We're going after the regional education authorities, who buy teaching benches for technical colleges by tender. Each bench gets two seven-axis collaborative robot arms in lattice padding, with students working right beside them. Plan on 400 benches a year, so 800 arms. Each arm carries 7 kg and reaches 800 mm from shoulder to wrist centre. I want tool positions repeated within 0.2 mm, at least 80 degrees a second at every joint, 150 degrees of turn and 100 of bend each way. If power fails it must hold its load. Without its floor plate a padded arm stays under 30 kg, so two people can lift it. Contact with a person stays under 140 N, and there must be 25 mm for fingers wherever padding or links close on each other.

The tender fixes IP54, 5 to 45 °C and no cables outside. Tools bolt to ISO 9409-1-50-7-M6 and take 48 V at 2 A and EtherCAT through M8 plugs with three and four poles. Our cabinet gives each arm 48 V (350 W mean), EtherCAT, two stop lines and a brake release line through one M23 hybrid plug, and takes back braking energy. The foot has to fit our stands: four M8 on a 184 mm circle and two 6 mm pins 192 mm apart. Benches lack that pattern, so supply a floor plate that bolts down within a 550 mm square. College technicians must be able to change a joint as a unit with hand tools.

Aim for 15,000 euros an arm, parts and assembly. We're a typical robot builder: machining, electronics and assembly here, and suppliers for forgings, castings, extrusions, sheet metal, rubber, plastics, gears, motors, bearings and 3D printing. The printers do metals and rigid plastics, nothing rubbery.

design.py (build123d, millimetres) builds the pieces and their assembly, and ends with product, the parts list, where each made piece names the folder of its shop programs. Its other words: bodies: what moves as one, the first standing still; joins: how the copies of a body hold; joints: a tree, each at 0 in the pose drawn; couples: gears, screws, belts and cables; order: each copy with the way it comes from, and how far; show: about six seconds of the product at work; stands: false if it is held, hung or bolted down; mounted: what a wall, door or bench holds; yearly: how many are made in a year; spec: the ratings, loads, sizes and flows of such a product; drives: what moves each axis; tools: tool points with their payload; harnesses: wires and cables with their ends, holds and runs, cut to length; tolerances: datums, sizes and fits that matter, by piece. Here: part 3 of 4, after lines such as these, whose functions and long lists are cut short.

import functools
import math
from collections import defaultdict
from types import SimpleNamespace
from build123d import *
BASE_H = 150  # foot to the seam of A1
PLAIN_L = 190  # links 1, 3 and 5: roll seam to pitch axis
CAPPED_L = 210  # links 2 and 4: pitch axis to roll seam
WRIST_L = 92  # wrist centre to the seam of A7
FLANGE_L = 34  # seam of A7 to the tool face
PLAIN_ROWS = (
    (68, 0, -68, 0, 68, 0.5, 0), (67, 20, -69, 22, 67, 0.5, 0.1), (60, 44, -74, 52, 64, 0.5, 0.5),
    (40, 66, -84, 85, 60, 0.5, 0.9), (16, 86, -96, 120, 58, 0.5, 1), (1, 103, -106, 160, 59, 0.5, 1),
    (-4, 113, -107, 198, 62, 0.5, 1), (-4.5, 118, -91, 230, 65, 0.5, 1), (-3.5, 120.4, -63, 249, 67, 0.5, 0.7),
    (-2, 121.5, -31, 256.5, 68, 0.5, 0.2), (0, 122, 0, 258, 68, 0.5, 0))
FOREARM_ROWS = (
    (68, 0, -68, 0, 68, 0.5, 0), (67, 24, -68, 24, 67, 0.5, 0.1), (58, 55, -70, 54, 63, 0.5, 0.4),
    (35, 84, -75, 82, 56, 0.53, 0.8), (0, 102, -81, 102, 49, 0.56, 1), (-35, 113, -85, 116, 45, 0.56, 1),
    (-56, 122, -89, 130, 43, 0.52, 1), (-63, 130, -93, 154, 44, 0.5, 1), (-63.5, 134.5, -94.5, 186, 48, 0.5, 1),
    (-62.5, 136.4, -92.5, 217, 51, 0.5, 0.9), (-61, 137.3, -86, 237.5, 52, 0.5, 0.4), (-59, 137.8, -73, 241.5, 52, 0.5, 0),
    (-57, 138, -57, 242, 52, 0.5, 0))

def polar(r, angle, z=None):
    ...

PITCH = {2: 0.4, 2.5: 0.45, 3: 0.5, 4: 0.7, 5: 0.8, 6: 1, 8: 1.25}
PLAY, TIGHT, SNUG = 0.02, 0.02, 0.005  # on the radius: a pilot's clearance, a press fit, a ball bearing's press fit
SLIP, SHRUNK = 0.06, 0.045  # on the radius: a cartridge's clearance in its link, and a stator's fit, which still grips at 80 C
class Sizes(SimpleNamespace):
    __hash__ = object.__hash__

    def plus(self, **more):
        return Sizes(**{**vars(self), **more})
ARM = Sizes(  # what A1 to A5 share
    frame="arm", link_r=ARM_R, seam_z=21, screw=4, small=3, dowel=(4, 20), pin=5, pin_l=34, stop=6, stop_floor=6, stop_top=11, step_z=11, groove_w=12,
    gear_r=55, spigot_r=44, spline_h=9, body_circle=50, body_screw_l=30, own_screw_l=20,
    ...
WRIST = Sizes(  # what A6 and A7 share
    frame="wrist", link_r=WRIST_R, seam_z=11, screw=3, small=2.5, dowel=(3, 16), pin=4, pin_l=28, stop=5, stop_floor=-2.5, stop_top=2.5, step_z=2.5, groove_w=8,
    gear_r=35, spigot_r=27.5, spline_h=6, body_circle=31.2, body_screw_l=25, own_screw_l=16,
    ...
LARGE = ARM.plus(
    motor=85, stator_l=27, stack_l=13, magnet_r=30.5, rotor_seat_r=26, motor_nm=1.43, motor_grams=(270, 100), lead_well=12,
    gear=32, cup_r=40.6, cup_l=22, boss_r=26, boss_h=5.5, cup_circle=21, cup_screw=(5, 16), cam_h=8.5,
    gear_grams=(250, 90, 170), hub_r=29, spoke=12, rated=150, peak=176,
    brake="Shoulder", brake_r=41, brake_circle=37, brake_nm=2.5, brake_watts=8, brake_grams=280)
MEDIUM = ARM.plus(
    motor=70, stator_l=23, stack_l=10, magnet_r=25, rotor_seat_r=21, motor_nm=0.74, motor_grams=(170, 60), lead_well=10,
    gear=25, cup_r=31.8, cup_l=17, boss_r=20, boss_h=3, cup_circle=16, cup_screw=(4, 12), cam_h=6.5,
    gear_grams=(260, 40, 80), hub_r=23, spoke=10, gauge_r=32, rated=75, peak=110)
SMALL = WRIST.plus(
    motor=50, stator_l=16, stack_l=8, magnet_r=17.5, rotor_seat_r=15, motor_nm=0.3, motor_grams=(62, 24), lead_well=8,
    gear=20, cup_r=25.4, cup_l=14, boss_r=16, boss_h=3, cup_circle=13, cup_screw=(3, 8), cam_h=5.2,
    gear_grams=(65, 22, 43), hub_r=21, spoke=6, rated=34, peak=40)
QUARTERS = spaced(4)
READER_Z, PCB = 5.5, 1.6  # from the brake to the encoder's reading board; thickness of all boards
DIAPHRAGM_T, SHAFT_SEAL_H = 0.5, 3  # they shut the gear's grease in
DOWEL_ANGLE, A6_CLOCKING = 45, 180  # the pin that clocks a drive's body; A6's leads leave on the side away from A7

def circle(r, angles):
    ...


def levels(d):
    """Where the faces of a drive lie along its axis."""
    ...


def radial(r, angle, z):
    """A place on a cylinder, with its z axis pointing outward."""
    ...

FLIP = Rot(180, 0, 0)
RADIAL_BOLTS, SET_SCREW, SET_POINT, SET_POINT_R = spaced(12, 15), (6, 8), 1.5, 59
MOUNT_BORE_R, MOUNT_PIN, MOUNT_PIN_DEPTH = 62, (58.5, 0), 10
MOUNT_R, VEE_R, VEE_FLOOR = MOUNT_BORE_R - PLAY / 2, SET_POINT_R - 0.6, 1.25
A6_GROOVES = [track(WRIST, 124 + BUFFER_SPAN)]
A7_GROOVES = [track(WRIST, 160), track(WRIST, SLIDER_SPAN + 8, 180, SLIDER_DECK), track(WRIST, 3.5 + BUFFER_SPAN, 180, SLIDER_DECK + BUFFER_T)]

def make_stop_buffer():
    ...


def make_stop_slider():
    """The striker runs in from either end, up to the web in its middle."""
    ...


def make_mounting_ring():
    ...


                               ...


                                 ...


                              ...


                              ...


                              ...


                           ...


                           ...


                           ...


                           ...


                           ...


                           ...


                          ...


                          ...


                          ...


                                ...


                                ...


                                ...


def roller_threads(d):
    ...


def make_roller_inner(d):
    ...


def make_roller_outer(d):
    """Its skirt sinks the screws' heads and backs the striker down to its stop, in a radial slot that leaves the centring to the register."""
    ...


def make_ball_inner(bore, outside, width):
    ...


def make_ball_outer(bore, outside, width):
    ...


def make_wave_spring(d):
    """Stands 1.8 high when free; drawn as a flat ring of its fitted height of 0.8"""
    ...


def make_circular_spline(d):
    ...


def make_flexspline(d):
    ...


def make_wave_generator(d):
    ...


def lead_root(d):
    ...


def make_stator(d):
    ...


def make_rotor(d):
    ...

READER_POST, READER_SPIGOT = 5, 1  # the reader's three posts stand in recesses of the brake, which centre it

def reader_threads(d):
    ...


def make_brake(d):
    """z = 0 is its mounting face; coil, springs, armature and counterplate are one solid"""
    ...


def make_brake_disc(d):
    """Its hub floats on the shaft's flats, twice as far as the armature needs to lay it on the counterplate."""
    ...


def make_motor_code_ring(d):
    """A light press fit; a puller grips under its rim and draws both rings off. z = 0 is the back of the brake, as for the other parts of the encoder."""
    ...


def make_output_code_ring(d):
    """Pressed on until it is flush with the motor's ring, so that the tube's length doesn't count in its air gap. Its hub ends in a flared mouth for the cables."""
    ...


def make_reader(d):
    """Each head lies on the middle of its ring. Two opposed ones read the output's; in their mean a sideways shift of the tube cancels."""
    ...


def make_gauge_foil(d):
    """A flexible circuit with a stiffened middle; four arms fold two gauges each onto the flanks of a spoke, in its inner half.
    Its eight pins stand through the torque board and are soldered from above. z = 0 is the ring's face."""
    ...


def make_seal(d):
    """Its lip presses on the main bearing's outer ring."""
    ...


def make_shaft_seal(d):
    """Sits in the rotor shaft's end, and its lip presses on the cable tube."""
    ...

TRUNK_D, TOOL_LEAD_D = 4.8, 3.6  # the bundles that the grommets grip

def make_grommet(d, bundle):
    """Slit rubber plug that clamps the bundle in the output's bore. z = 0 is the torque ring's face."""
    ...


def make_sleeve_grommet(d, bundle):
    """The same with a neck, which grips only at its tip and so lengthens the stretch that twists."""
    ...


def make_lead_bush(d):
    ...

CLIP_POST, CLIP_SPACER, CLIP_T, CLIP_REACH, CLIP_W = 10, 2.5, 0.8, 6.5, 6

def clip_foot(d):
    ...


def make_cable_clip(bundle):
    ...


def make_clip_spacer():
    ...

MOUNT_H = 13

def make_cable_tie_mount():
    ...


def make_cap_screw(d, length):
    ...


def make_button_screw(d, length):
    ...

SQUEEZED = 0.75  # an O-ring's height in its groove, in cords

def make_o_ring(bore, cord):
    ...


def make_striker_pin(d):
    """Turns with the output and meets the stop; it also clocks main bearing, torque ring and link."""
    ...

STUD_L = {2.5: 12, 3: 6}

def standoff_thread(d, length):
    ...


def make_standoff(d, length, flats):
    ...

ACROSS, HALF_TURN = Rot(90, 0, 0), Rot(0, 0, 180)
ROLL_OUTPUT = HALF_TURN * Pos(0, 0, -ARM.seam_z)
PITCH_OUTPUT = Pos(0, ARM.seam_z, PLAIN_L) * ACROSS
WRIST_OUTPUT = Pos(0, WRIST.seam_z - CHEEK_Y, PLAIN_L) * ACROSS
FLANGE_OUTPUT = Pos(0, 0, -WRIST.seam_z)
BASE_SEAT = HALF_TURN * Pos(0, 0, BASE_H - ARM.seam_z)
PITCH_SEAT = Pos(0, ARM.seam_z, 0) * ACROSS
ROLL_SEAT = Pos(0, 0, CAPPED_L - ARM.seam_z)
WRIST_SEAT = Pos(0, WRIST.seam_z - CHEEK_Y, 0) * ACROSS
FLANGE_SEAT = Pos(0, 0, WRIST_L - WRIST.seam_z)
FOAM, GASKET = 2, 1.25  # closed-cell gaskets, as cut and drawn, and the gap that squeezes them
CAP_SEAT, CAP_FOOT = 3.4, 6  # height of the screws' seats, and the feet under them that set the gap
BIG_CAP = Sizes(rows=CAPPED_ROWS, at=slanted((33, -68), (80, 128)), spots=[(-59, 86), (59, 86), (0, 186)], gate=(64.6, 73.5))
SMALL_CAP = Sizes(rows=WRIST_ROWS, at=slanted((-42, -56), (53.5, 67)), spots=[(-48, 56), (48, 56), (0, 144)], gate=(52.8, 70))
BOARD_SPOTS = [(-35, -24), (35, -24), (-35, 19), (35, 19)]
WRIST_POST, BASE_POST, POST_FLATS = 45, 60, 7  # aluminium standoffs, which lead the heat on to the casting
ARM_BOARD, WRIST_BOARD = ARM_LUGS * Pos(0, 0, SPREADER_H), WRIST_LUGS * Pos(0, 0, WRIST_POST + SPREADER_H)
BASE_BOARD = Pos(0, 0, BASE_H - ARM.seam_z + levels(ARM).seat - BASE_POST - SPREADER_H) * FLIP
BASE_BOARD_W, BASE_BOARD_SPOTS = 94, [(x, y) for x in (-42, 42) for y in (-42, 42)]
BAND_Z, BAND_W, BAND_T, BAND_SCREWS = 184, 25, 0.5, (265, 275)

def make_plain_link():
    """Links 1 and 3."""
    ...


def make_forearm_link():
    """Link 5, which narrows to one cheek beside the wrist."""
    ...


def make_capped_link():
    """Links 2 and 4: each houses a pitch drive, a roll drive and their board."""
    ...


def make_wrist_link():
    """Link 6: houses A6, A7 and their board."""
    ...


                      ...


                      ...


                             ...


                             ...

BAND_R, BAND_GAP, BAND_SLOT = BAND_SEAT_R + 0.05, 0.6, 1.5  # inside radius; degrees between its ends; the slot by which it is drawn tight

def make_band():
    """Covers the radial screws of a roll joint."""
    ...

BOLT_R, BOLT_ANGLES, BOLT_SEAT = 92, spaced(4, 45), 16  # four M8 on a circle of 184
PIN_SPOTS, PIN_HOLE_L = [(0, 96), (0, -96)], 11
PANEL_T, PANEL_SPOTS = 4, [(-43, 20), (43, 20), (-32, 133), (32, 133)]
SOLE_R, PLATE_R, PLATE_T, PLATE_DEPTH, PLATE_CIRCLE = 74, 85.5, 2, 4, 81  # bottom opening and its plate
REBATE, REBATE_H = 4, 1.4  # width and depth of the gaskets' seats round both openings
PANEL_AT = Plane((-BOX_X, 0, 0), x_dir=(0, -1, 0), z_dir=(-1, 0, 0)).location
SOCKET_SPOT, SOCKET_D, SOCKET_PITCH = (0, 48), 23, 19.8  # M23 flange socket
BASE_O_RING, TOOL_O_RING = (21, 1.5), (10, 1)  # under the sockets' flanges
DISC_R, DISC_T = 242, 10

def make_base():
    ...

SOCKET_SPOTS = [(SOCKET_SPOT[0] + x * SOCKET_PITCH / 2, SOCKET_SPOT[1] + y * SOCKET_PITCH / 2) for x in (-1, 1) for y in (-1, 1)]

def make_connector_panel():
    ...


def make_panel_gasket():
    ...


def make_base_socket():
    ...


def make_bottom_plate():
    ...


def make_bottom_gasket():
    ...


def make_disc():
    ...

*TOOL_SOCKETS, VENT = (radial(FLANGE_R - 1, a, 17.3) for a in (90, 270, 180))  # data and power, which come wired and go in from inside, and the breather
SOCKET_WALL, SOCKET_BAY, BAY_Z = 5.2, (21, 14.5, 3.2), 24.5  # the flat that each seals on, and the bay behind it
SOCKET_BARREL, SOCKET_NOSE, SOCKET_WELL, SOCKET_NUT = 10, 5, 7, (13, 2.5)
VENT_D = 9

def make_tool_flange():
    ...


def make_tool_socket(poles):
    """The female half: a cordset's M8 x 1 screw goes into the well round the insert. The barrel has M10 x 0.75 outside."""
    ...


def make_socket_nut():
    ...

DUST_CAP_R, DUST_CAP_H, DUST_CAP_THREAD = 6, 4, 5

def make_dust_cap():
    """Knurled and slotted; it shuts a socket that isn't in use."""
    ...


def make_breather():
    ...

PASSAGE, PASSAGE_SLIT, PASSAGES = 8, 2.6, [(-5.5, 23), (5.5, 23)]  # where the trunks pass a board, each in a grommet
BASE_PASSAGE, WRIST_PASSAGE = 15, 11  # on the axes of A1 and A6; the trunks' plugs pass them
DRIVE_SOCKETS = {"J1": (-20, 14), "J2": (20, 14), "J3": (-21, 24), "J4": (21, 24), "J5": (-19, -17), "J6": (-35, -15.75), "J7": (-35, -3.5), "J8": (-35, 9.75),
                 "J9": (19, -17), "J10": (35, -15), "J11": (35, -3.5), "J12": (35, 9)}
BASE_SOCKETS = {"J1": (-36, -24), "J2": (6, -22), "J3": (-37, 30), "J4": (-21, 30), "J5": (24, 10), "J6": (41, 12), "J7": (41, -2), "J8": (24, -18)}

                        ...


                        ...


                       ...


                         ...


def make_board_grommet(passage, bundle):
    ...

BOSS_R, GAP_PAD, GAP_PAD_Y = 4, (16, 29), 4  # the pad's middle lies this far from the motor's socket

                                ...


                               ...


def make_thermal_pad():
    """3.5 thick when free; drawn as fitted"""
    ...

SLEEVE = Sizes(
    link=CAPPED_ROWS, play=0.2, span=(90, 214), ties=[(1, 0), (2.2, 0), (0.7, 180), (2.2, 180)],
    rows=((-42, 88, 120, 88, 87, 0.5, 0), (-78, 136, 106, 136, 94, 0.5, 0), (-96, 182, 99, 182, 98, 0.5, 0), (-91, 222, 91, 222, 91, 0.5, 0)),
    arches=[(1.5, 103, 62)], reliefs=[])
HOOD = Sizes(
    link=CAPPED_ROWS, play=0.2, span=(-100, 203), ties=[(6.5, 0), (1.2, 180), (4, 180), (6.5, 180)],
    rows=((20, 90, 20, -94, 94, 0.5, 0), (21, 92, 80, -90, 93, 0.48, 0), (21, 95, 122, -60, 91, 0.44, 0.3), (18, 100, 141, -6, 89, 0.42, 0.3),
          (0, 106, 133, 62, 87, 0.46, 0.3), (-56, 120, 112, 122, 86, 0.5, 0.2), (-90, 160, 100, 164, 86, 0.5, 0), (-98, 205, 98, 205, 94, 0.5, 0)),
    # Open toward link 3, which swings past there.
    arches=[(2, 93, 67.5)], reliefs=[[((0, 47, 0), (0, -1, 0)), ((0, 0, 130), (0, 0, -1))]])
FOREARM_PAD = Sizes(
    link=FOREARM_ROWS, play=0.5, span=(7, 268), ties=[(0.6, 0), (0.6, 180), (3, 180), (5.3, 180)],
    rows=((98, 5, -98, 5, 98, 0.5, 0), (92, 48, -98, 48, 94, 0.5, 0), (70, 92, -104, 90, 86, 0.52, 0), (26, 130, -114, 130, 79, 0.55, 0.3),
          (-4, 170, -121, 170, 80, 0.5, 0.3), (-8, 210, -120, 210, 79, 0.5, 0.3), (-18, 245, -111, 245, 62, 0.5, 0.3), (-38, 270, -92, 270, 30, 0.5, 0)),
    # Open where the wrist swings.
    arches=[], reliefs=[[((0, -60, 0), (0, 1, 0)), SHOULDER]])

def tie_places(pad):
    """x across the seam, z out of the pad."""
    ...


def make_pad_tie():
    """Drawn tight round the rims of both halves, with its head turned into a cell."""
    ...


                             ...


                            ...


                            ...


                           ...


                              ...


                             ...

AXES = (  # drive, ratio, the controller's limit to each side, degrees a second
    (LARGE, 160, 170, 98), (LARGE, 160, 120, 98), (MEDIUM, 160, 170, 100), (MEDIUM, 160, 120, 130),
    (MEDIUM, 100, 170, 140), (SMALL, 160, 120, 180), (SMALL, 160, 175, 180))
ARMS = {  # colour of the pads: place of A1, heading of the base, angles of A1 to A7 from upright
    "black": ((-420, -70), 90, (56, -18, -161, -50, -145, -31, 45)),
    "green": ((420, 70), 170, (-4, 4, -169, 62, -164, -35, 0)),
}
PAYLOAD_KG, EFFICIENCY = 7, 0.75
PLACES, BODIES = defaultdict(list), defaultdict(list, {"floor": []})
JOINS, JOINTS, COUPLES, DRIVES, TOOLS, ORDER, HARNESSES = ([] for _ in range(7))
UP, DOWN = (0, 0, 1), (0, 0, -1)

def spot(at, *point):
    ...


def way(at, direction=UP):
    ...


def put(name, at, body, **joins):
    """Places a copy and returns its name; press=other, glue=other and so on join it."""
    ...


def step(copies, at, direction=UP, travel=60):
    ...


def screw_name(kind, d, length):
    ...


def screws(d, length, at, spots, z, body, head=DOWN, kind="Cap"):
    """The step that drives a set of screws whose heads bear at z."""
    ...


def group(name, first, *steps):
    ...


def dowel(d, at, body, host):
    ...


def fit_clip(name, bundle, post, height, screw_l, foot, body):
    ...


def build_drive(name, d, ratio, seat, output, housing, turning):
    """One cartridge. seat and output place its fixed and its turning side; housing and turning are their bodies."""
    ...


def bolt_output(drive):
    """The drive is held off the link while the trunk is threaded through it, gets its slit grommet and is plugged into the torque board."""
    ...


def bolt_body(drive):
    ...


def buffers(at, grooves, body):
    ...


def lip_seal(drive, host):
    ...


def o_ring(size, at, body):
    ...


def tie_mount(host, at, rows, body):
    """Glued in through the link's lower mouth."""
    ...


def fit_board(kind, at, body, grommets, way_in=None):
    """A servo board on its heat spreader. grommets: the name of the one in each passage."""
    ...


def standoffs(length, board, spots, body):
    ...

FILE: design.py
def build_arm(colour, place, heading, angles):
    body = ["floor", *(f"{colour} link {k}" for k in range(1, 8))]
    link = [Location((*place, DISC_T), (0, 0, heading))]
    for k, (length, angle) in enumerate(zip((BASE_H, PLAIN_L, CAPPED_L, PLAIN_L, CAPPED_L, PLAIN_L, WRIST_L), angles)):
        link.append(link[-1] * Pos(0, 0, length) * (Rot(0, angle, 0) if k % 2 else Rot(0, 0, angle + 180 * (k in (2, 4)))))

    # The even links house the drives, and the odd links are screwed to their outputs.
    seats = [link[k] * at for k, at in zip((0, 2, 2, 4, 4, 6, 6), (BASE_SEAT, PITCH_SEAT, ROLL_SEAT, PITCH_SEAT, ROLL_SEAT, WRIST_SEAT, FLANGE_SEAT))]
    outputs = (ROLL_OUTPUT, PITCH_OUTPUT, ROLL_OUTPUT, PITCH_OUTPUT, ROLL_OUTPUT, WRIST_OUTPUT, FLANGE_OUTPUT)
    drives = []
    for k, ((d, ratio, travel, speed), angle) in enumerate(zip(AXES, angles)):
        name, even, odd = f"{colour} A{k + 1}", k + k % 2, k + 1 - k % 2
        JOINTS.append({"name": name, "type": "hinge", "on": body[k], "moves": body[k + 1], "at": spot(link[k + 1]),
                       "axis": way(link[k + 1], (0, 1, 0) if k % 2 else UP), "range": [-travel - angle, travel - angle]})
        clocking = Rot(0, 0, A6_CLOCKING * (k == 5))
        drives.append(build_drive(name, d, ratio, seats[k] * clocking, link[odd] * outputs[k], body[even], body[odd]))
        DRIVES.append({"joint": name, "by": [drives[k].stator, drives[k].magnets], "rated": min(d.rated, int(d.motor_nm * ratio * EFFICIENCY)),
                       "peak": d.peak, "speed": speed, "brake": True})

    base = put("Base", link[0], body[0])
    closed = {k: put("Forearm link" if k == 5 else "Plain link", link[k], body[k]) for k in (1, 3, 5)}
    mounts = {k: tie_mount(closed[k], link[k], FOREARM_ROWS if k == 5 else PLAIN_ROWS, body[k]) for k in closed}
    shoulder = group(body[1], mounts[1].group, *bolt_output(drives[0]), *bolt_output(drives[1]))
    boards = [fit_board("Base", link[0] * BASE_BOARD, body[0], {(0, 0): "Base board grommet"}),
              *(fit_board("Drive", link[k] * ARM_BOARD, body[k], {PASSAGES[1]: "Board grommet"}, link[k] * BIG_CAP.at) for k in (2, 4)),
              fit_board("Wrist", link[6] * WRIST_BOARD, body[6], {(0, 0): "Wrist board grommet"})]
    panel_at = link[0] * PANEL_AT
    socket = put("Base socket", panel_at * Pos(*SOCKET_SPOT, PANEL_T), body[0])
    steps = [lip_seal(drives[0], base), step(shoulder, seats[0], UP, 110), bolt_body(drives[0]),
             standoffs(BASE_POST, boards[0], BASE_BOARD_SPOTS, body[0]), *boards[0].steps,
             step(put("Panel gasket", panel_at * Pos(0, 0, -REBATE_H), body[0]), panel_at),
             step(put("Connector panel", panel_at, body[0]), panel_at), screws(3, 8, panel_at, PANEL_SPOTS, PANEL_T, body[0], UP, "Button"),
             o_ring(BASE_O_RING, panel_at * Pos(*SOCKET_SPOT, PANEL_T), body[0]), step(socket, panel_at), screws(2.5, 6, panel_at, SOCKET_SPOTS, PANEL_T + 2.5, body[0], UP)]

    for k in (2, 4):
        pitch, roll, seat = drives[k - 1], drives[k], seats[k]
        housing, ring = put("Capped link", link[k], body[k]), put("Mounting ring", seat, body[k])
        capped = group(body[k], housing, lip_seal(pitch, housing), lip_seal(roll, housing))
        mount = group(f"{roll.name} mount", ring, step(dowel(ARM, seat * Pos(*MOUNT_PIN, levels(ARM).seat + MOUNT_PIN_DEPTH) * FLIP, body[k], ring), seat, DOWN))
        plain = group(body[k + 1], mounts[k + 1].group, *bolt_output(roll), *bolt_output(drives[k + 1]), step(mount, seat, DOWN, 80), bolt_body(roll))
        steps += [step(capped, pitch.seat, DOWN, 110), bolt_body(pitch), *pitch.clip.steps, step(plain, seat, UP, 110)]
        steps += [step(put("Set screw M6x8", at, body[k]), at, UP, 20) for at in (seat * radial(SET_POINT_R, a, 0) for a in RADIAL_BOLTS)]
        steps += [{"put": [put("Band", link[k] * Pos(0, 0, BAND_Z), body[k])], "in_place": "opened"}]
        steps += [step(put(screw_name("Button", 2.5, 4), at, body[k]), at, UP, 20) for at in (link[k] * radial(BAND_R + BAND_T, a, BAND_Z + BAND_W / 2) for a in BAND_SCREWS)]
        steps += boards[k // 2].steps

    flange, wrist = put("Tool flange", link[7], body[7]), put("Wrist link", link[6], body[6])
    tool_sockets, fitting = [], []
    for use, at in zip(("data", "power"), (link[7] * at for at in TOOL_SOCKETS)):
        tool_sockets.append(put(f"Tool {use} socket", at, body[7]))
        sealed = group(f"{colour} {use} socket", tool_sockets[-1], o_ring(TOOL_O_RING, at * Pos(0, 0, -SOCKET_WALL - SQUEEZED * TOOL_O_RING[1]), body[7]))
        fitting += [{"put": [sealed], "path": [way(at, (0, 0, -SOCKET_WALL - SOCKET_NOSE - 1)), way(link[7], (0, 0, -30))]}, step(put("Socket nut", at, body[7]), at, UP, 20),
                    step(put("Dust cap", at * Pos(0, 0, SOCKET_NOSE), body[7]), at, UP, 20)]
    fitted = group(f"{colour} flange", flange, *fitting, step(put("Breather", link[7] * VENT, body[7], glue=flange), link[7] * VENT, UP, 20))
    hand = group(body[7], fitted, *bolt_output(drives[6]))
    head = group(body[6], wrist, buffers(seats[5], A6_GROOVES, body[6]), buffers(seats[6], A7_GROOVES, body[6]), step(put("Stop slider", seats[6], body[6]), seats[6]),
                 lip_seal(drives[5], wrist), lip_seal(drives[6], wrist), step(hand, seats[6], UP, 80), bolt_body(drives[6]))
    drives[6].clip = fit_clip("Tool lead clip", TOOL_LEAD_D, "Clip spacer", CLIP_SPACER, 16, drives[5].back * clip_foot(WRIST) * HALF_TURN, body[6])
    steps += [step(head, seats[5], DOWN, 80), bolt_body(drives[5]), *drives[6].clip.steps,
              standoffs(WRIST_POST, boards[3], BOARD_SPOTS, body[6]), *boards[3].steps]
    wire_arm(colour, link, drives, boards, mounts, socket, tool_sockets)

    for k, size, cap in ((2, "Large", BIG_CAP), (4, "Large", BIG_CAP), (6, "Small", SMALL_CAP)):
        rim = link[k] * cap.at
        steps += [step(put(f"{size} cap gasket", rim, body[k]), rim, UP, 90), step(put(f"{size} cap", rim, body[k]), rim, UP, 90),
                  screws(3, 8, rim, cap.spots, CAP_SEAT, body[k], UP, "Button")]
    sole = link[0] * Pos(0, 0, PLATE_DEPTH - PLATE_T)
    steps += [step(put("Bottom gasket", sole * Pos(0, 0, PLATE_T + REBATE_H - FOAM), body[0]), sole, DOWN), step(put("Bottom plate", sole, body[0]), sole, DOWN),
              screws(3, 8, sole, circle(PLATE_CIRCLE, QUARTERS), 0, body[0], DOWN, "Button")]
    arm = group(f"{colour} arm", base, *steps)

    disc = put("Disc", link[0] * Pos(0, 0, -DISC_T), body[0])
    ORDER.extend([step(disc, link[0]), step([put("Dowel 6x16", link[0] * Pos(x, y, 1 - DISC_T), body[0], press=disc) for x, y in PIN_SPOTS], link[0]),
                  step(arm, link[0], UP, 15),
                  *({**screws(8, 25, link[0], [polar(BOLT_R, a)], BOLT_SEAT, body[0], UP), "path": [[0, 0, 30], way(link[0], polar(250, a, 0))]} for a in BOLT_ANGLES)])
    for k, name, pad in ((4, "elbow pad", HOOD), (2, "sleeve pad", SLEEVE), (5, "forearm pad", FOREARM_PAD)):
        halves = [put(f"{colour.capitalize()} {name} {side}", link[k], body[k]) for side in ("front", "back")]
        ties = [put(f"{colour.capitalize()} pad tie", link[k] * at, body[k]) for at in tie_places(pad)]
        JOINS.extend([tie, half, "tie"] for tie in ties for half in halves)
        path = [(28, 3, 0), (22, 14, 4), (50, 43, 16)] if pad is HOOD else [(75, 0, 0)]
        ORDER.extend({"put": [half], "path": [way(link[k], (side * x, y, z)) for x, y, z in path]} for half, side in zip(halves, (1, -1)))
        ORDER.append({"put": ties, "in_place": "tied"})
    TOOLS.append({"on": flange, "at": spot(link[7], 0, 0, FLANGE_L), "payload_kg": PAYLOAD_KG})


# ---------------------------------------------------------------- wiring
# +48V: from the controller's cabinet through the base's socket, 7 A mean; the controller plans the axes' moves within 15 A, the base board's inlet fuse.
#       A 12 A fuse there guards the three trunks, all AWG16 on contacts of 13 A or more. Braking energy flows back to the cabinet.
# +48V_TOOL, 2 A: switched, limited to 2.6 A and fused at 3 A on the wrist board; it leaves by the 3-pole socket, on pins 1 (plus) and 3.
# +48V_BRAKE: switched and fused at 1 A on each servo board.
# +12V, 1 A (gates) and +3V3, 1 A (logic, encoders, torque sensors): made on each servo board.
# Motors: a three-phase bridge each. A1 on the base board; A2 and A3, A4 and A5, A6 and A7 on the boards of links 2, 4 and 6 (J5, J9).
# Brakes (J6, J10): between +48V_BRAKE and a low-side switch each, both read back. Once lifted they are held at 40% duty, a sixth of their power.
# Encoders: SPI (J7, J11). Torque sensors: RS-485 on a twisted pair through the trunk (J8, J12).
# No plug fits another socket of its board: each signal plug has its own number of poles, and the two motors' are male and female.
# EtherCAT: two twisted pairs from board to board (J3, J4), with transformers toward the cabinet and the tool's 4-pole socket (pairs 1/4 and 2/3).
# Stop: the cabinet's stop button takes 24 V off STO1 and STO2; either one shuts all bridges and drops the brakes, each by a switch of its own.
#       To free a person, the cabinet's hold-to-run release key puts 24 V on FREE. The pendant can then lift one brake at a time with the stop still pressed;
#       FREE has no way to the bridges, and the brakes' read-back shows at each start that it isn't stuck.
# Through the joints the trunks are loose, fine-stranded PTFE wires and pairs without a jacket, which bear the twist. They are finished on the bench,
# but for the housings of the wrist's two bus plugs. Their slack in links 1, 3 and 5 lets each drive be held 50 mm off.
SIGNAL, HOOKUP = "AWG28 PTFE flex", "AWG28 PTFE"
PAIR = {"kind": "2x0.05 twisted pair 100 ohm, PTFE robot cable", "d": 1.2}
BUS = (("TX{}_P", "yellow"), ("TX{}_N", "orange"), ("RX{}_P", "white"), ("RX{}_N", "blue"))
STOP_LINES = ((5, "STO1", "violet"), (6, "STO2", "grey"), (7, "FREE", "pink"))
STRAIGHT, CROSSED, M8_ORDER = (1, 2, 3, 4), (3, 4, 1, 2), (1, 4, 2, 3)
TRUNK_POWER = (("+48V_OUT>+48V", "AWG16 PTFE flex", 11), ("+48V", "AWG16 PTFE flex", 10), ("+48V", "AWG16 PTFE flex", 8.2), ("+48V_TOOL", "AWG22 PTFE flex", 2))
MOTOR_WIRE = {85: ("AWG18 silicone", 11), 70: ("AWG20 silicone", 7), 50: ("AWG22 silicone", 4.8)}
# For the motor, brake and encoder of each axis: the angle at which its leads leave the drive, and their way through the housing link.
PITCH_LEADS = ((90, [(4, 63, 55), (13, 77, 62)]), (55, [(33, 66, 52)]), (45, [(34, 76, 50), (35, 66, 76)]))
ROLL_LEADS = ((90, [(-8, 52, 150), (-29, 62, 122), (-30, 73, 95), (-23, 77, 73)]), (140, [(-42, 36, 130), (-46, 53, 100), (-42, 61, 76)]),
              (125, [(-32, 45, 124), (-41, 61, 100)]))
LEADS = (((90, [(0, -61, 85), (10, -60, 45), (20, -38, 17), (24, -17, 13)]), (165, [(55, -13, 65), (55, -12, 35), (47, -12, 27)]), (185, [(54, 2, 60), (54, 2, 35), (47, 2, 27)])),
         PITCH_LEADS, ROLL_LEADS, PITCH_LEADS, ROLL_LEADS,
         ((90, [(6, -12, -40), (17, 25, -39), (19, 47, -27)]), (130, [(24, 0, -37), (28, 20, -36), (33, 33, -24)]), (180, [(43, 9, -3), (43.5, 24, -3), (39, 32, -3)])),
         ((90, [(-2, 42, 46), (-8, 53, 15), (-16, 50, -10)]), (120, [(-25, 37, 30), (-30, 39, 0)]), (140, [(-29, 27, 31), (-31, 34, 12)])))
# The trunks' slack in the closed links, under and over the tie; and the way of the tool's lead from its fork to its clip, on the wrist's board.
PLAIN_SLACK = ([(12, -4, 54), (36, -24, 56), (28, -48, 48), (4, -58, 70)], [(4, -78, 140), (20, -84, 172), (18, -74, 200), (2, -52, 192)])
FOREARM_SLACK = ([(12, -2, 54), (34, -18, 56), (26, -42, 46), (4, -50, 66)], [(0, -76, 140), (0, -81, 178)])
TOOL_LEAD_WAY = [(8, -34, 10), (7.5, -35, 0), (7, -32, -7)]
# Free lengths: of each axis's three leads, and of each trunk's runs in the order in which they are listed.
LEAD_LENGTHS = ((150, 90, 80), (65, 55, 75), (135, 110, 85), (65, 55, 75), (135, 110, 85), (110, 80, 60), (105, 85, 60))
TRUNK_LENGTHS = ((60, 55, 60, 152, 60, 90, 110, 100, 152, 60, 160, 140), (60, 36, 60, 172, 60, 90, 105, 100, 147, 60, 160, 140),
                 (60, 36, 60, 172, 60, 65, 55, 65, 86, 26, 150, 115), (30, 90, 85, 85, 126, 26, 64, 64))
INLET_LENGTHS = (130, 125)


def through(at, points):
    return [spot(at, *point) for point in points]


def single_end(copy, at, by="lead"):
    return {"on": copy, "by": by, "at": spot(at), "out": way(at), "row": way(at, (0, 1, 0))}


def socket_of(board, number, **more):
    return {"board": board.copy, "ref": f"J{number}", **more}


def tied_to(mount, at):
    return {"tie": mount, "at": spot(at, 0, 0, MOUNT_H + 2.6), "along": way(at, (0, 1, 0))}


def straight_harness(name, after, start, end, length, points, wires):
    """Each wire goes from a pin to the pin of the same number."""
    HARNESSES.append({"name": name, "after": after, "ends": {"unit": start, "board": end}, "runs": [["unit", length, *points, "board"]],
                      "wires": [[net, f"unit.{k}", f"board.{k}", kind, amps] for k, (net, kind, amps) in enumerate(wires, 1)]})


def twisted_pairs(start, end, cores):
    return [{**PAIR, "from": start, "to": end, "cores": [[net, str(a), str(b), colour, 0.02] for net, a, b, colour in cores[k:k + 2]]} for k in range(0, len(cores), 2)]


def wire_drive(k, drive, board, housing):
    d, n = drive.d, 2 - (k % 2 or k == 0)
    size, amps = MOTOR_WIRE[d.motor]
    encoder = zip(("+3V3", "GND", "ENC_SCK", "ENC_MISO", f"ENC{n}_CS1", f"ENC{n}_CS2"), ("red", "black", "yellow", "green", "white", "blue"))
    units = (("motor", drive.stator, lead_root(d), [(f"M{n}_{p}", f"{size} {c}", amps) for p, c in zip("UVW", ("brown", "black", "grey"))]),
             ("brake", drive.brake, radial(d.brake_r, LEADS[k][1][0], levels(d).tail + 3), [(net, f"AWG26 PTFE {c}", round(d.brake_watts / 48, 2)) for net, c in (("+48V_BRAKE", "red"), (f"BRAKE{n}", "blue"))]),
             ("encoder", drive.reader, radial(d.reader_r, LEADS[k][2][0], levels(d).tail - READER_Z - PCB / 2), [(net, f"{HOOKUP} {c}", 0.03) for net, c in encoder]))
    for i, (unit, copy, at, wires) in enumerate(units):
        # A motor's plug is soldered on at the cartridge's bench, once its leads are through the carrier.
        plug = socket_of(board, 4 * n + i + 1, **({"keyed": f"{('male', 'female')[n - 1]} plug", "fitted_in_place": True} if unit == "motor" else {}))
        straight_harness(f"{drive.name} {unit}", board.copy, single_end(copy, drive.seat * at), plug, LEAD_LENGTHS[k][i], through(housing, LEADS[k][i][1]), wires)


def trunk_half(side, drive, board):
    """From a board's three plugs over a hold and through a drive's tube to its grommet and torque board. side: "out" of the board, or "in" to it."""
    n = 2 if side == "out" and board.kind != "Base" else 1
    numbers = {"power": 1 + (side == "out"), "bus": 3 + (side == "out"), "torque": 4 * n + 4}
    ends = {f"{plug} {side}": socket_of(board, number, after=board.copy) for plug, number in numbers.items()}
    ends[f"power {side}"]["keyed"] = "female plug" if side == "in" else "male plug"
    if board.kind == "Wrist":
        ends[f"bus {side}"]["fitted_in_place"] = True
    if board.kind == "Wrist" and side == "in":
        ends["power in"] |= {"amps": 13, "mm2": 1.5}  # Micro-Fit+ contacts
    ends[f"sensor {side}"] = {"board": drive.sensor, "ref": "J1", "out": way(drive.face, (0, -1, 0)), "after": drive.grommet}
    sockets = BASE_SOCKETS if board.kind == "Base" else DRIVE_SOCKETS
    if drive.clip:
        tie = drive.clip.hold
    else:
        (passage, grommet), = board.grommets.items()
        tie = {"by": grommet, "at": spot(board.at, *passage, PCB / 2), "along": way(board.at)}
    holds = {f"hold {side}": tie | {"after": tie["by"]},
             f"grommet {side}": {"by": drive.grommet, "at": spot(drive.face, 0, 0, drive.d.grip_z), "along": way(drive.face), "after": drive.grommet}}
    fork, runs = f"hold {side}", []
    if board.kind == "Wrist" and side == "out":  # the tool's lead comes round the board's lower edge
        fork, runs = "fork", [["fork", *through(board.at, TOOL_LEAD_WAY[1:]), fork]]
        holds[fork] = {"at": spot(board.at, *TOOL_LEAD_WAY[0]), "along": way(board.at)}
    start = (board.at.inverse() * Pos(*holds[fork]["at"])).position
    for plug, number in numbers.items():
        x, y = sockets[f"J{number}"]
        share, height = (0.2, 12) if board.kind == "Drive" and drive.clip else (0.5, 0)
        arch = spot(board.at, x + (start.X - x) * share, y + (start.Y - y) * share, {"power": 35, "bus": 18 + height, "torque": 26 + height / 2}[plug])
        runs.append([f"{plug} {side}", arch, fork])
    loop = [(0, 7, 30), (0, 14, 20), (0, 12, 9)] if drive.d.frame == "arm" else [(0, 7, 7)]
    runs += [[f"hold {side}", spot(drive.back, 0, 0, -5), f"grommet {side}"], [f"grommet {side}", *through(drive.face, loop), f"sensor {side}"]]
    wires = [[net, f"torque {side}.{k}", f"sensor {side}.{k}", f"{SIGNAL} {colour}", 0.03] for k, net, colour in ((1, "+3V3", "red"), (2, "GND", "black"))]
    pairs = twisted_pairs(f"torque {side}", f"sensor {side}", [(f"TQ{n}_A>TQ_A", 3, 3, "green"), (f"TQ{n}_B>TQ_B", 4, 4, "brown")])
    return Sizes(ends=ends, runs=runs, wires=wires, pairs=pairs, holds=holds)


def cover_of(run):
    return {"cover": "braid"} if "link" in run else {}


def wire_arm(colour, link, drives, boards, mounts, socket, tool_sockets):
    for k, drive in enumerate(drives):
        wire_drive(k, drive, boards[(k + 1) // 2], link[k + k % 2])

    rear = link[0] * PANEL_AT * Pos(*SOCKET_SPOT, PANEL_T - 10) * FLIP
    straight_harness(f"{colour} supply", boards[0].copy, single_end(socket, rear * Pos(-4, 0), "solder"), socket_of(boards[0], 1, keyed="female plug"), INLET_LENGTHS[0],
                     through(link[0], [(-78, 12, 36), (-48, 22, 14)]), [("GND", "AWG16 silicone black", 12), ("+48V_IN", "AWG16 silicone red", 12)])
    straight_harness(f"{colour} bus", boards[0].copy, single_end(socket, rear * Pos(4, 0), "solder") | {"pitch": 2.5}, socket_of(boards[0], 3), INLET_LENGTHS[1],
                     through(link[0], [(-78, -14, 40), (-46, -28, 28)]), [])
    HARNESSES[-1] |= {"wires": [[net, f"unit.{pin}", f"board.{pin}", f"{HOOKUP} {c}", 0.02] for pin, net, c in STOP_LINES],
                      "cables": twisted_pairs("unit", "board", [(net.format("A"), pin, pin, c) for pin, (net, c) in zip(STRAIGHT, BUS)])}

    for k, (plus, size, amps) in enumerate(TRUNK_POWER):
        near, carrier = trunk_half("out", drives[2 * k], boards[k]), link[2 * k + 1]
        if k < 3:
            far = trunk_half("in", drives[2 * k + 1], boards[k + 1])
            lower, upper = FOREARM_SLACK if k == 2 else PLAIN_SLACK
            far.holds["link"] = tied_to(mounts[2 * k + 1].copy, mounts[2 * k + 1].at)
            far.runs += [["grommet out", *through(carrier, lower), "link"], ["link", *through(carrier, upper), "grommet in"]]
        else:
            far = Sizes(ends={f"{plug} in": single_end(copy, carrier * at * Pos(0, 0, -SOCKET_WALL - 2.5) * FLIP, "solder") | {"pitch": 1.4}
                              for plug, copy, at in zip(("bus", "power"), tool_sockets, TOOL_SOCKETS)},
                        holds={}, wires=[], pairs=[], runs=[["grommet out", *through(carrier, [(1, 9, 20.5), (0, 26, 20)]), "bus in"], ["grommet out", spot(carrier, 0, -10, 19.5), "power in"]])
        plus_pin, minus_pin = (2, 1) if k < 3 else (1, 3)
        wires = [[plus, "power out.2", f"power in.{plus_pin}", f"{size} red", amps], ["GND", "power out.1", f"power in.{minus_pin}", f"{size} black", amps],
                 *([net, f"bus out.{pin}", f"bus in.{pin}", f"{SIGNAL} {c}", 0.02] for pin, net, c in STOP_LINES if k < 3)]
        cores = [(net.format("B") + (">" + BUS[to - 1][0].format("A") if k < 3 else ""), pin, to, c)
                 for pin, (net, c), to in zip(STRAIGHT, BUS, CROSSED if k < 3 else M8_ORDER)]
        HARNESSES.append({"name": f"{colour} trunk {k + 1}", "after": mounts[2 * k + 1].copy if k < 3 else f"@{colour} power socket", "ends": near.ends | far.ends, "holds": near.holds | far.holds,
                          "runs": [{"via": [run[0], length, *run[1:]], **cover_of(run)} for run, length in zip(near.runs + far.runs, TRUNK_LENGTHS[k])],
                          "wires": wires + near.wires + far.wires, "cables": twisted_pairs("bus out", "bus in", cores) + near.pairs + far.pairs})


# ---------------------------------------------------------------- list of pieces
def threads(holes):
    return [{"male": False, "d": h.d, "pitch": PITCH[h.d], "from": [x, y, h.z], "to": [x, y, h.z - h.way * h.thread]} for h in holes for x, y in h.spots]


def thread(male, d, pitch, start, end):
    return {"male": male, "d": d, "pitch": pitch, "from": [0, 0, start], "to": [0, 0, end]}


def made(folder, material, finish):
    return {"folder": folder, "material": material, "finish": finish}


def bought(name, material, finish, grams, **more):
    return {"bought": name, "material": material, "finish": finish, "grams": grams, **more}


def tough_pin(diameters, length):
    sizes = "/".join(map(str, diameters))
    return bought(f"stepped dowel pin {sizes} m6 x {length}, hardened and tempered to 42 HRC", "alloy steel 42CrMo4", "steel", round(0.0055 * diameters[0] ** 2 * length, 1))

SILVER, ORANGE, BLACK = "#b4b2ba paint", "#f24a12 plastic", "#18161a paint"
PAD_FINISH = {"black": "#2e2a31 plastic", "green": "#c9cd94 plastic"}
CAST, BAR = "aluminium A356", "aluminium 7075-T6"


def list_pieces():
    pieces = {name: made(name.lower().replace(" ", "_"), material, finish) for name, material, finish in (
        ("Disc", "aluminium 6061-T6", BLACK), ("Base", CAST, SILVER), ("Plain link", CAST, SILVER), ("Capped link", CAST, SILVER),
        ("Forearm link", CAST, SILVER), ("Wrist link", CAST, SILVER), ("Tool flange", BAR, "aluminium"), ("Mounting ring", BAR, "aluminium"),
        ("Connector panel", "aluminium 5052-H32", BLACK), ("Bottom plate", "aluminium 5052-H32", "aluminium"),
        ("Stop slider", "alloy steel 42CrMo4", "blackened steel"), ("Stop buffer", "PP", "white plastic"),
        ("Band", "stainless steel 304", "stainless steel"), ("Large cap", "PC-ABS", ORANGE), ("Small cap", "PC-ABS", ORANGE),
        ("Panel gasket", "foam", "black rubber"), ("Bottom gasket", "foam", "black rubber"),
        ("Large cap gasket", "foam", "black rubber"), ("Small cap gasket", "foam", "black rubber"),
        ("Base heat spreader", "aluminium 6061-T6", "aluminium"), ("Drive heat spreader", "aluminium 6061-T6", "aluminium"),
        *((f"{kind} board", "FR4", "green plastic") for kind in ("Base", "Drive", "Wrist", "Torque")))}
    pieces["Band"]["flexible"] = True
    for colour in ARMS:
        for pad in ("sleeve", "elbow", "forearm"):
            for side in ("front", "back"):
                pieces[f"{colour.capitalize()} {pad} pad {side}"] = made(f"{pad}_pad_{side}", "PA12", PAD_FINISH[colour])
        pieces[f"{colour.capitalize()} pad tie"] = bought("cable tie 3.6 x 100, trimmed", "PA6", PAD_FINISH[colour], 0.3, flexible=True)
    for d, ratio, *_ in AXES:
        size, gear = d.frame.capitalize(), f"{d.gear} ratio {ratio}"
        motor = f"frameless servo motor ILM {d.motor}x{d.stack_l:02d}, 48 V, {d.motor_nm} N m, leads at the back"
        reducer = f"strain wave reducer, component set CSD-{d.gear}-{ratio} with flanges made to order, size {d.gear}, ratio {ratio}"
        rollers = f"crossed roller bearing {2 * d.spigot_r:g}x{2 * d.out_r}x{d.roller_h} with mounting holes, {d.roller} mm rollers on a circle of {2 * d.race_r:g}, sealed, made to order"
        brake = f"spring-applied holding brake {d.brake_nm} N m, 48 V {d.brake_watts} W"
        pieces |= {
            f"{size} bearing shield": made(f"{d.frame}_bearing_shield", BAR, "aluminium"),
            f"Stator carrier {d.motor}": made(f"stator_carrier_{d.motor}", BAR, "aluminium"),
            f"Rotor shaft {d.motor}": made(f"rotor_shaft_{d.motor}", "alloy steel 42CrMo4", "steel"),
            f"Torque sensor ring {d.gear}": made(f"torque_ring_{d.gear}", BAR, "aluminium"),
            f"Cable tube {d.motor}": made(f"cable_tube_{d.motor}", "stainless steel 420", "stainless steel"),
            f"Grease diaphragm {d.gear}": made(f"grease_diaphragm_{d.gear}", "rubber NBR", "black rubber"),
            f"Motor stator {d.motor}": bought(motor, "steel", "copper", d.motor_grams[0]),
            f"Motor rotor {d.motor}": bought(motor, "steel", "blackened steel", d.motor_grams[1]),
            **{f"{part} {gear}": bought(reducer, "steel", "steel", grams) for part, grams in zip(("Circular spline", "Flexspline", "Wave generator"), d.gear_grams)},
            f"{size} crossed roller bearing inner ring": bought(rollers, "steel", "steel", d.roller_grams[0], threads=threads(roller_threads(d))),
            f"{size} crossed roller bearing outer ring": bought(rollers, "steel", "steel", d.roller_grams[1]),
            f"{d.brake} brake": bought(brake, "steel", "blackened steel", 0.9 * d.brake_grams, threads=threads(reader_threads(d))),
            f"{d.brake} brake disc": bought(brake, "steel", "steel", 0.1 * d.brake_grams),
            f"{size} wave spring": bought(f"wave spring washer for a {d.rear[1]} mm bearing, free height 1.8", "spring steel", "steel", 1),
            f"{size} motor encoder ring": bought(f"magnetic encoder ring {2 * d.code_r} mm on a hub", "steel", "blackened steel", d.code_r - 5),
            f"{size} output encoder ring": bought(f"absolute magnetic encoder ring, bore {2 * d.tube_r}", "steel", "blackened steel", d.tube_r - 2),
            f"{size} encoder reader": bought(f"dual magnetic encoder reading board {2 * d.reader_r:g} mm, two opposed output heads, 19 bit, SPI, 3.3 V", "FR4", "green plastic", 10),
            f"Strain gauge foil {d.gear}": bought(f"foil with eight 1 kOhm strain gauges in two full bridges and solder pins, for spokes of {d.spoke}", "polyimide", "#c8822a plastic", 2),
            f"{size} lip seal": bought(f"rotary lip seal {2 * d.out_r}x{2 * d.seal_r}x{d.seal_h}, made to order", "rubber NBR", "black rubber", 5),
            f"{size} shaft seal": bought(f"rotary lip seal G {2 * d.tube_r}x{2 * d.shaft_seal_r}x{SHAFT_SEAL_H}", "rubber NBR", "black rubber", 1),
            f"{size} striker pin": tough_pin((d.stop, d.pin), d.pin_l),
            f"{size} lead bush": bought(f"insulating grommet bush for a hole of {d.lead_hole}", "silicone", "black rubber", 0.1),
            f"{size} cable grommet": bought(f"slit {'sleeve' if d.frame == 'arm' else 'cable'} grommet {2 * d.tube_bore_r:g} x {TRUNK_D}", "rubber NBR", "black rubber", 4 if d.frame == "arm" else 1)}
    pieces["Flange cable grommet"] = bought(f"slit cable grommet {2 * WRIST.tube_bore_r:g} x {TOOL_LEAD_D}", "rubber NBR", "black rubber", 1)
    pieces["Set screw M6x8"] = bought("set screw with cone point, ISO 4027 M6 x 8, 45H, thread lock", "steel", "blackened steel", 1,
                                      threads=[thread(True, SET_SCREW[0], PITCH[SET_SCREW[0]], SET_SCREW[1], (SET_SCREW[0] - SET_POINT) / 2)])
    for number, (bore, outside, width), grams in ((6708, ARM.front, 23), (6706, ARM.rear, 8), (6704, WRIST.rear, 6)):
        for ring in ("inner", "outer"):
            pieces[f"Bearing {bore} {ring} ring"] = bought(f"thin ball bearing {number}-2RS C3 {bore}x{outside}x{width}", "steel", "steel", grams / 2)
    for d, length, material, finish in ((3, WRIST_POST, "aluminium", "aluminium"), (3, BASE_POST, "aluminium", "aluminium"), (2.5, CLIP_POST, "steel", "zinc steel")):
        stud = thread(True, d, PITCH[d], 0, -STUD_L[d])
        pieces[f"Standoff M{d}x{length}"] = bought(f"hexagon spacer M{d} x {length}, male and female, {material}, thread lock", material, finish, length / 8,
                                                   threads=[stud, *threads(standoff_thread(d, length))])
    pieces["Thermal pad"] = bought("soft thermal pad {} x {} x 3.5, 5 W/m K, insulating, adhesive on one side".format(*GAP_PAD), "silicone", "grey rubber", 4)
    for name, bundle in (("Cable clip", TRUNK_D), ("Tool lead clip", TOOL_LEAD_D)):
        pieces[name] = bought(f"P-clip for a bundle of {bundle}, dip-coated steel", "steel", "black plastic", 1)
    pieces["Clip spacer"] = bought(f"round spacer for M2.5, {READER_POST} x {CLIP_SPACER}", "brass", "nickel", 0.3)
    pieces["Cable tie mount"] = bought("stand-off cable tie mount 14 x 9 x 13, adhesive", "PA6", "white plastic", 0.7)
    for name, bundle, passage in (("Board grommet", TRUNK_D, PASSAGE), ("Base board grommet", TRUNK_D, BASE_PASSAGE), ("Wrist board grommet", TRUNK_D, WRIST_PASSAGE)):
        pieces[name] = bought(f"slit grommet {bundle} x {passage} for a panel of {PCB}", "silicone", "black rubber", passage / 20)
    pieces["Base socket"] = bought("M23 hybrid flange socket, 28 A power, signal and Ethernet contacts", "zinc", "blackened steel", 45)
    for use, poles in (("data", "4 poles, EtherCAT"), ("power", "3 poles, 60 V 3 A")):
        pieces[f"Tool {use} socket"] = bought(f"M8 female panel socket, rear mounting in M10 x 0.75, {poles}, solder cups", "brass", "nickel", 6,
                                              threads=[thread(True, SOCKET_BARREL, 0.75, SOCKET_NOSE, -2), thread(False, 8, 1, SOCKET_NOSE, SOCKET_NOSE - SOCKET_WELL)])
    pieces["Socket nut"] = bought("panel nut M10 x 0.75, 13 across flats, thread lock", "brass", "nickel", 1.5, threads=[thread(False, SOCKET_BARREL, 0.75, 0, SOCKET_NUT[1])])
    pieces["Dust cap"] = bought("screw cap for an M8 female socket", "PA6", "black plastic", 1, threads=[thread(True, 8, 1, 0, -DUST_CAP_THREAD)])
    pieces["Breather"] = bought(f"self-adhesive breather membrane {VENT_D}, IP67", "PET", "light grey plastic", 0.1)
    standards = {"Cap screw": "ISO4762", "Button screw": "ISO7380", "Dowel": "ISO2338", "O-ring": "ORING"}
    for name in PLACES:
        kind, _, size = name.split(",")[0].rpartition(" ")
        if kind in standards:
            pieces[name] = {"bought": f"{standards[kind]} {size}"}
    return pieces


GROUND_RUNOUT, TURNED_RUNOUT = 0.01, 0.03  # of the seats that centre a gear; its rigid wave generator may lie 0.02 off the circular spline


def held_close(face, *seats, faces=()):
    """face: a point on the seating face. seats: a point on each fitting diameter, with its grade and perhaps its run-out; the first is the second datum.
    faces: a point on each, with its band."""
    return {"general": "ISO 2768-mK", "datums": [face, seats[0][0]],
            "features": [*({"at": at, "ra": 1.6, **dict(zip(("size", "position"), limits))} for at, *limits in seats), *({"at": at, "place": within} for at, within in faces)]}


def list_tolerances():
    def seal_seat(d, at):
        return spot(at, d.seal_r, 0, d.seam_z - 2), "H8"

    def housing(d, *seats):
        return held_close(spot(seats[0], d.gear_r - 1, 0, levels(d).flange), *((spot(at, d.gear_r, 0, -3), "H8") for at in seats), *(seal_seat(d, at) for at in seats))

    def carried(*outputs):
        d, first = outputs[0]
        return held_close(spot(first, -d.out_circle, 0, levels(d).top), *((spot(at, -d.out_r, 0, levels(d).top - 3), "H8") for d, at in outputs))

    listed = {"Base": housing(ARM, BASE_SEAT), "Capped link": housing(ARM, PITCH_SEAT), "Wrist link": housing(WRIST, WRIST_SEAT, FLANGE_SEAT),
              "Plain link": carried((ARM, ROLL_OUTPUT), (ARM, PITCH_OUTPUT)), "Forearm link": carried((ARM, ROLL_OUTPUT), (WRIST, WRIST_OUTPUT)),
              "Tool flange": held_close([-20, 0, FLANGE_L], ([15.75, 0, FLANGE_L - 3], "H7"), ([31.5, 0, FLANGE_L - 3], "h8"), ([WRIST.out_r, 0, 5], "H7")),
              "Mounting ring": held_close([ARM.gear_r - 1, 0, levels(ARM).flange], ([ARM.gear_r, 0, -3], "H8"), ([-MOUNT_R, 0, -12], "js6"))}
    listed["Capped link"]["features"] += [{"at": at, "size": grade, "ra": 1.6} for at, grade in ((spot(ROLL_SEAT, -MOUNT_BORE_R, 0, -8), "H7"), seal_seat(ARM, ROLL_SEAT))]
    for d in (LARGE, MEDIUM, SMALL):
        z, flat = levels(d), d.brake_flats / 2 - 2 * PLAY
        listed |= {
            f"{d.frame.capitalize()} bearing shield": held_close(
                [d.spigot_r + 1, 0, 0], ([d.spigot_r - SNUG, 0, -1.2], "JS6"), ([(d.front[1] + PLAY) / 2, 0, z.collar + 2], "H6", TURNED_RUNOUT),
                ([d.spigot_r - 1 - PLAY, 0, -d.shield_h - 0.8], "h7"), ([d.gear_r - SLIP, 0, -d.shield_h / 2], "h8"),
                faces=[([d.spigot_r + 1, 0, -d.shield_h], 0.03), ([d.front[1] / 2 - 0.7, 0, d.front_z], 0.03)]),
            f"Stator carrier {d.motor}": held_close(
                [d.spigot_r + 1, 0, -d.shield_h], ([d.spigot_r - 1, 0, -d.shield_h - 1.5], "H7"), ([d.motor / 2 - SHRUNK, 0, z.stack - 2], "JS6"),
                ([d.rear[1] / 2, 0, z.wall - 2], "H6"), ([d.gear_r - SLIP, 0, z.flange + 2], "h8"), ([d.brake_r + PLAY, 0, z.brake - 0.6], "H8"),
                faces=[([d.brake_r - 1, 0, z.brake], 0.05)]),
            f"Rotor shaft {d.motor}": held_close(
                [d.front[0] / 2 + 0.6, 0, z.collar], ([d.front[0] / 2 + SNUG, 0, z.collar + 2], "js5"), ([d.rear[0] / 2 + SNUG, 0, z.wall - 2], "js5"),
                ([d.rotor_seat_r + TIGHT, 0, z.stack - 3], "js5"), ([d.cam_pilot_r, 0, 1], "js5", GROUND_RUNOUT), ([d.code_seat_r + TIGHT / 2, 0, z.tail + 1], "js5"),
                ([0, d.brake_seat_r - 2 * PLAY, z.brake - 4], "h8"), ([d.shaft_seal_r, 0, 1], "H8"),
                faces=[([0, d.code_seat_r + 0.2, z.tail + 3], 0.05), ([flat + 0.6, 0, z.brake - 1], 0.1), *(([x, 0, z.brake - 4], 0.02) for x in (flat, -flat))]),
            f"Torque sensor ring {d.gear}": held_close(
                [-d.out_circle, 0, z.rollers], ([-d.register_r, 0, z.rollers + 1], "js6"), ([d.tube_r + 3, 0, d.cup_l - 1.5], "js6", TURNED_RUNOUT),
                ([SLIP - d.out_r, 0, z.top - 2], "h8"), ([d.tube_r + PLAY, 0, z.top - 4], "H8")),
            f"Cable tube {d.motor}": held_close([d.tube_r - 0.4, 0, z.top - 2], ([d.tube_r, 0, 0], "js5"))}
    return listed


def copies(name, piece):
    return [place * piece for place in PLACES[name]]


for pads, stand in sorted(ARMS.items(), reverse=True):
    build_arm(pads, *stand)

if __name__ == "__main__":
    assembly = Compound(children=[
        *copies("Disc", make_disc()),  # Disc
        *copies("Base", make_base()),  # Base
        *copies("Plain link", make_plain_link()),  # Plain link
        *copies("Capped link", make_capped_link()),  # Capped link
        *copies("Forearm link", make_forearm_link()),  # Forearm link
        *copies("Wrist link", make_wrist_link()),  # Wrist link
        *copies("Tool flange", make_tool_flange()),  # Tool flange
        *copies("Mounting ring", make_mounting_ring()),  # Mounting ring
        *copies("Stop slider", make_stop_slider()),  # Stop slider
        *copies("Stop buffer", make_stop_buffer()),  # Stop buffer
        *copies("Connector panel", make_connector_panel()),  # Connector panel
        *copies("Bottom plate", make_bottom_plate()),  # Bottom plate
        *copies("Band", make_band()),  # Band
        *copies("Large cap", make_large_cap()),  # Large cap
        *copies("Small cap", make_small_cap()),  # Small cap
        *copies("Panel gasket", make_panel_gasket()),  # Panel gasket
        *copies("Bottom gasket", make_bottom_gasket()),  # Bottom gasket
        *copies("Large cap gasket", make_large_cap_gasket()),  # Large cap gasket
        *copies("Small cap gasket", make_small_cap_gasket()),  # Small cap gasket
        *copies("Base board", make_base_board()),  # Base board
        *copies("Drive board", make_drive_board()),  # Drive board
        *copies("Wrist board", make_wrist_board()),  # Wrist board
        *copies("Torque board", make_torque_board()),  # Torque board
        *copies("Base heat spreader", make_base_heat_spreader()),  # Base heat spreader
        *copies("Drive heat spreader", make_drive_heat_spreader()),  # Drive heat spreader
        *copies("Black sleeve pad front", make_sleeve_pad_front()),  # Black sleeve pad front
        *copies("Black sleeve pad back", make_sleeve_pad_back()),  # Black sleeve pad back
        *copies("Black elbow pad front", make_elbow_pad_front()),  # Black elbow pad front
        *copies("Black elbow pad back", make_elbow_pad_back()),  # Black elbow pad back
        *copies("Black forearm pad front", make_forearm_pad_front()),  # Black forearm pad front
        *copies("Black forearm pad back", make_forearm_pad_back()),  # Black forearm pad back
        *copies("Green sleeve pad front", make_sleeve_pad_front()),  # Green sleeve pad front
        *copies("Green sleeve pad back", make_sleeve_pad_back()),  # Green sleeve pad back
        *copies("Green elbow pad front", make_elbow_pad_front()),  # Green elbow pad front
        *copies("Green elbow pad back", make_elbow_pad_back()),  # Green elbow pad back
        *copies("Green forearm pad front", make_forearm_pad_front()),  # Green forearm pad front
        *copies("Green forearm pad back", make_forearm_pad_back()),  # Green forearm pad back
        *copies("Arm bearing shield", make_arm_bearing_shield()),  # Arm bearing shield
        *copies("Stator carrier 85", make_stator_carrier_85()),  # Stator carrier 85
        *copies("Rotor shaft 85", make_rotor_shaft_85()),  # Rotor shaft 85
        *copies("Torque sensor ring 32", make_torque_ring_32()),  # Torque sensor ring 32
        *copies("Cable tube 85", make_cable_tube_85()),  # Cable tube 85
        *copies("Stator carrier 70", make_stator_carrier_70()),  # Stator carrier 70
        *copies("Rotor shaft 70", make_rotor_shaft_70()),  # Rotor shaft 70
        *copies("Torque sensor ring 25", make_torque_ring_25()),  # Torque sensor ring 25
        *copies("Cable tube 70", make_cable_tube_70()),  # Cable tube 70
        *copies("Wrist bearing shield", make_wrist_bearing_shield()),  # Wrist bearing shield
        *copies("Stator carrier 50", make_stator_carrier_50()),  # Stator carrier 50
        *copies("Rotor shaft 50", make_rotor_shaft_50()),  # Rotor shaft 50
        *copies("Torque sensor ring 20", make_torque_ring_20()),  # Torque sensor ring 20
        *copies("Cable tube 50", make_cable_tube_50()),  # Cable tube 50
        *copies("Grease diaphragm 32", make_grease_diaphragm_32()),  # Grease diaphragm 32
        *copies("Grease diaphragm 25", make_grease_diaphragm_25()),  # Grease diaphragm 25
        *copies("Grease diaphragm 20", make_grease_diaphragm_20()),  # Grease diaphragm 20
        *copies("Shoulder brake", make_brake(LARGE)),  # Shoulder brake
        *copies("Shoulder brake disc", make_brake_disc(LARGE)),  # Shoulder brake disc
        *copies("Arm brake", make_brake(ARM)),  # Arm brake
        *copies("Arm brake disc", make_brake_disc(ARM)),  # Arm brake disc
        *copies("Arm cable grommet", make_sleeve_grommet(ARM, TRUNK_D)),  # Arm cable grommet
        *copies("Arm crossed roller bearing inner ring", make_roller_inner(ARM)),  # Arm crossed roller bearing inner ring
        *copies("Arm crossed roller bearing outer ring", make_roller_outer(ARM)),  # Arm crossed roller bearing outer ring
        *copies("Arm encoder reader", make_reader(ARM)),  # Arm encoder reader
        *copies("Arm lead bush", make_lead_bush(ARM)),  # Arm lead bush
        *copies("Arm lip seal", make_seal(ARM)),  # Arm lip seal
        *copies("Arm motor encoder ring", make_motor_code_ring(ARM)),  # Arm motor encoder ring
        *copies("Arm output encoder ring", make_output_code_ring(ARM)),  # Arm output encoder ring
        *copies("Arm shaft seal", make_shaft_seal(ARM)),  # Arm shaft seal
        *copies("Arm striker pin", make_striker_pin(ARM)),  # Arm striker pin
        *copies("Arm wave spring", make_wave_spring(ARM)),  # Arm wave spring
        *copies("Base socket", make_base_socket()),  # Base socket
        *copies("Bearing 20 inner ring", make_ball_inner(*WRIST.rear)),  # Bearing 20 inner ring
        *copies("Bearing 20 outer ring", make_ball_outer(*WRIST.rear)),  # Bearing 20 outer ring
        *copies("Bearing 30 inner ring", make_ball_inner(*ARM.rear)),  # Bearing 30 inner ring
        *copies("Bearing 30 outer ring", make_ball_outer(*ARM.rear)),  # Bearing 30 outer ring
        *copies("Bearing 40 inner ring", make_ball_inner(*ARM.front)),  # Bearing 40 inner ring
        *copies("Bearing 40 outer ring", make_ball_outer(*ARM.front)),  # Bearing 40 outer ring
        *copies("Black pad tie", make_pad_tie()),  # Black pad tie
        *copies("Board grommet", make_board_grommet(PASSAGE, TRUNK_D)),  # Board grommet
        *copies("Base board grommet", make_board_grommet(BASE_PASSAGE, TRUNK_D)),  # Base board grommet
        *copies("Wrist board grommet", make_board_grommet(WRIST_PASSAGE, TRUNK_D)),  # Wrist board grommet
        *copies("Cable clip", make_cable_clip(TRUNK_D)),  # Cable clip
        *copies("Tool lead clip", make_cable_clip(TOOL_LEAD_D)),  # Tool lead clip
        *copies("Clip spacer", make_clip_spacer()),  # Clip spacer
        *copies("Cable tie mount", make_cable_tie_mount()),  # Cable tie mount
        *copies("Circular spline 20 ratio 160", make_circular_spline(SMALL)),  # Circular spline 20 ratio 160
        *copies("Circular spline 25 ratio 100", make_circular_spline(MEDIUM)),  # Circular spline 25 ratio 100
        *copies("Circular spline 25 ratio 160", make_circular_spline(MEDIUM)),  # Circular spline 25 ratio 160
        *copies("Circular spline 32 ratio 160", make_circular_spline(LARGE)),  # Circular spline 32 ratio 160
        *copies("Flexspline 20 ratio 160", make_flexspline(SMALL)),  # Flexspline 20 ratio 160
        *copies("Flexspline 25 ratio 100", make_flexspline(MEDIUM)),  # Flexspline 25 ratio 100
        *copies("Flexspline 25 ratio 160", make_flexspline(MEDIUM)),  # Flexspline 25 ratio 160
        *copies("Flexspline 32 ratio 160", make_flexspline(LARGE)),  # Flexspline 32 ratio 160
        *copies("Green pad tie", make_pad_tie()),  # Green pad tie
        *copies("Motor rotor 50", make_rotor(SMALL)),  # Motor rotor 50
        *copies("Motor rotor 70", make_rotor(MEDIUM)),  # Motor rotor 70
        *copies("Motor rotor 85", make_rotor(LARGE)),  # Motor rotor 85
        *copies("Motor stator 50", make_stator(SMALL)),  # Motor stator 50
        *copies("Motor stator 70", make_stator(MEDIUM)),  # Motor stator 70
        *copies("Motor stator 85", make_stator(LARGE)),  # Motor stator 85
        *copies("O-ring 21x1.5", make_o_ring(*BASE_O_RING)),  # O-ring 21x1.5
        *copies("O-ring 10x1", make_o_ring(*TOOL_O_RING)),  # O-ring 10x1
        *copies("Standoff M2.5x10", make_standoff(2.5, CLIP_POST, 5)),  # Standoff M2.5x10
        *copies("Standoff M3x45", make_standoff(3, WRIST_POST, POST_FLATS)),  # Standoff M3x45
        *copies("Standoff M3x60", make_standoff(3, BASE_POST, POST_FLATS)),  # Standoff M3x60
        *copies("Strain gauge foil 20", make_gauge_foil(SMALL)),  # Strain gauge foil 20
        *copies("Strain gauge foil 25", make_gauge_foil(MEDIUM)),  # Strain gauge foil 25
        *copies("Strain gauge foil 32", make_gauge_foil(LARGE)),  # Strain gauge foil 32
        *copies("Thermal pad", make_thermal_pad()),  # Thermal pad
        *copies("Tool data socket", make_tool_socket(4)),  # Tool data socket
        *copies("Tool power socket", make_tool_socket(3)),  # Tool power socket
        *copies("Socket nut", make_socket_nut()),  # Socket nut
        *copies("Dust cap", make_dust_cap()),  # Dust cap
        *copies("Breather", make_breather()),  # Breather
        *copies("Wave generator 20 ratio 160", make_wave_generator(SMALL)),  # Wave generator 20 ratio 160
        *copies("Wave generator 25 ratio 100", make_wave_generator(MEDIUM)),  # Wave generator 25 ratio 100
        *copies("Wave generator 25 ratio 160", make_wave_generator(MEDIUM)),  # Wave generator 25 ratio 160
        *copies("Wave generator 32 ratio 160", make_wave_generator(LARGE)),  # Wave generator 32 ratio 160
        *copies("Wrist brake", make_brake(WRIST)),  # Wrist brake
        *copies("Wrist brake disc", make_brake_disc(WRIST)),  # Wrist brake disc
        *copies("Wrist cable grommet", make_grommet(WRIST, TRUNK_D)),  # Wrist cable grommet
        *copies("Flange cable grommet", make_grommet(WRIST, TOOL_LEAD_D)),  # Flange cable grommet
        *copies("Wrist crossed roller bearing inner ring", make_roller_inner(WRIST)),  # Wrist crossed roller bearing inner ring
        *copies("Wrist crossed roller bearing outer ring", make_roller_outer(WRIST)),  # Wrist crossed roller bearing outer ring
        *copies("Wrist encoder reader", make_reader(WRIST)),  # Wrist encoder reader
        *copies("Wrist lead bush", make_lead_bush(WRIST)),  # Wrist lead bush
        *copies("Wrist lip seal", make_seal(WRIST)),  # Wrist lip seal
        *copies("Wrist motor encoder ring", make_motor_code_ring(WRIST)),  # Wrist motor encoder ring
        *copies("Wrist output encoder ring", make_output_code_ring(WRIST)),  # Wrist output encoder ring
        *copies("Wrist shaft seal", make_shaft_seal(WRIST)),  # Wrist shaft seal
        *copies("Wrist striker pin", make_striker_pin(WRIST)),  # Wrist striker pin
        *copies("Wrist wave spring", make_wave_spring(WRIST)),  # Wrist wave spring
        *copies("Button screw M2.5x4, nylon patch", make_button_screw(2.5, 4)),  # Button screw M2.5x4, nylon patch
        *copies("Button screw M3x8, nylon patch", make_button_screw(3, 8)),  # Button screw M3x8, nylon patch
        *copies("Cap screw M2.5x10, thread lock", make_cap_screw(2.5, 10)),  # Cap screw M2.5x10, thread lock
        *copies("Cap screw M2.5x12, thread lock", make_cap_screw(2.5, 12)),  # Cap screw M2.5x12, thread lock
        *copies("Cap screw M2.5x16, thread lock", make_cap_screw(2.5, 16)),  # Cap screw M2.5x16, thread lock
        *copies("Cap screw M2.5x6, thread lock", make_cap_screw(2.5, 6)),  # Cap screw M2.5x6, thread lock
        *copies("Cap screw M2.5x8, thread lock", make_cap_screw(2.5, 8)),  # Cap screw M2.5x8, thread lock
        *copies("Cap screw M3x12, thread lock", make_cap_screw(3, 12)),  # Cap screw M3x12, thread lock
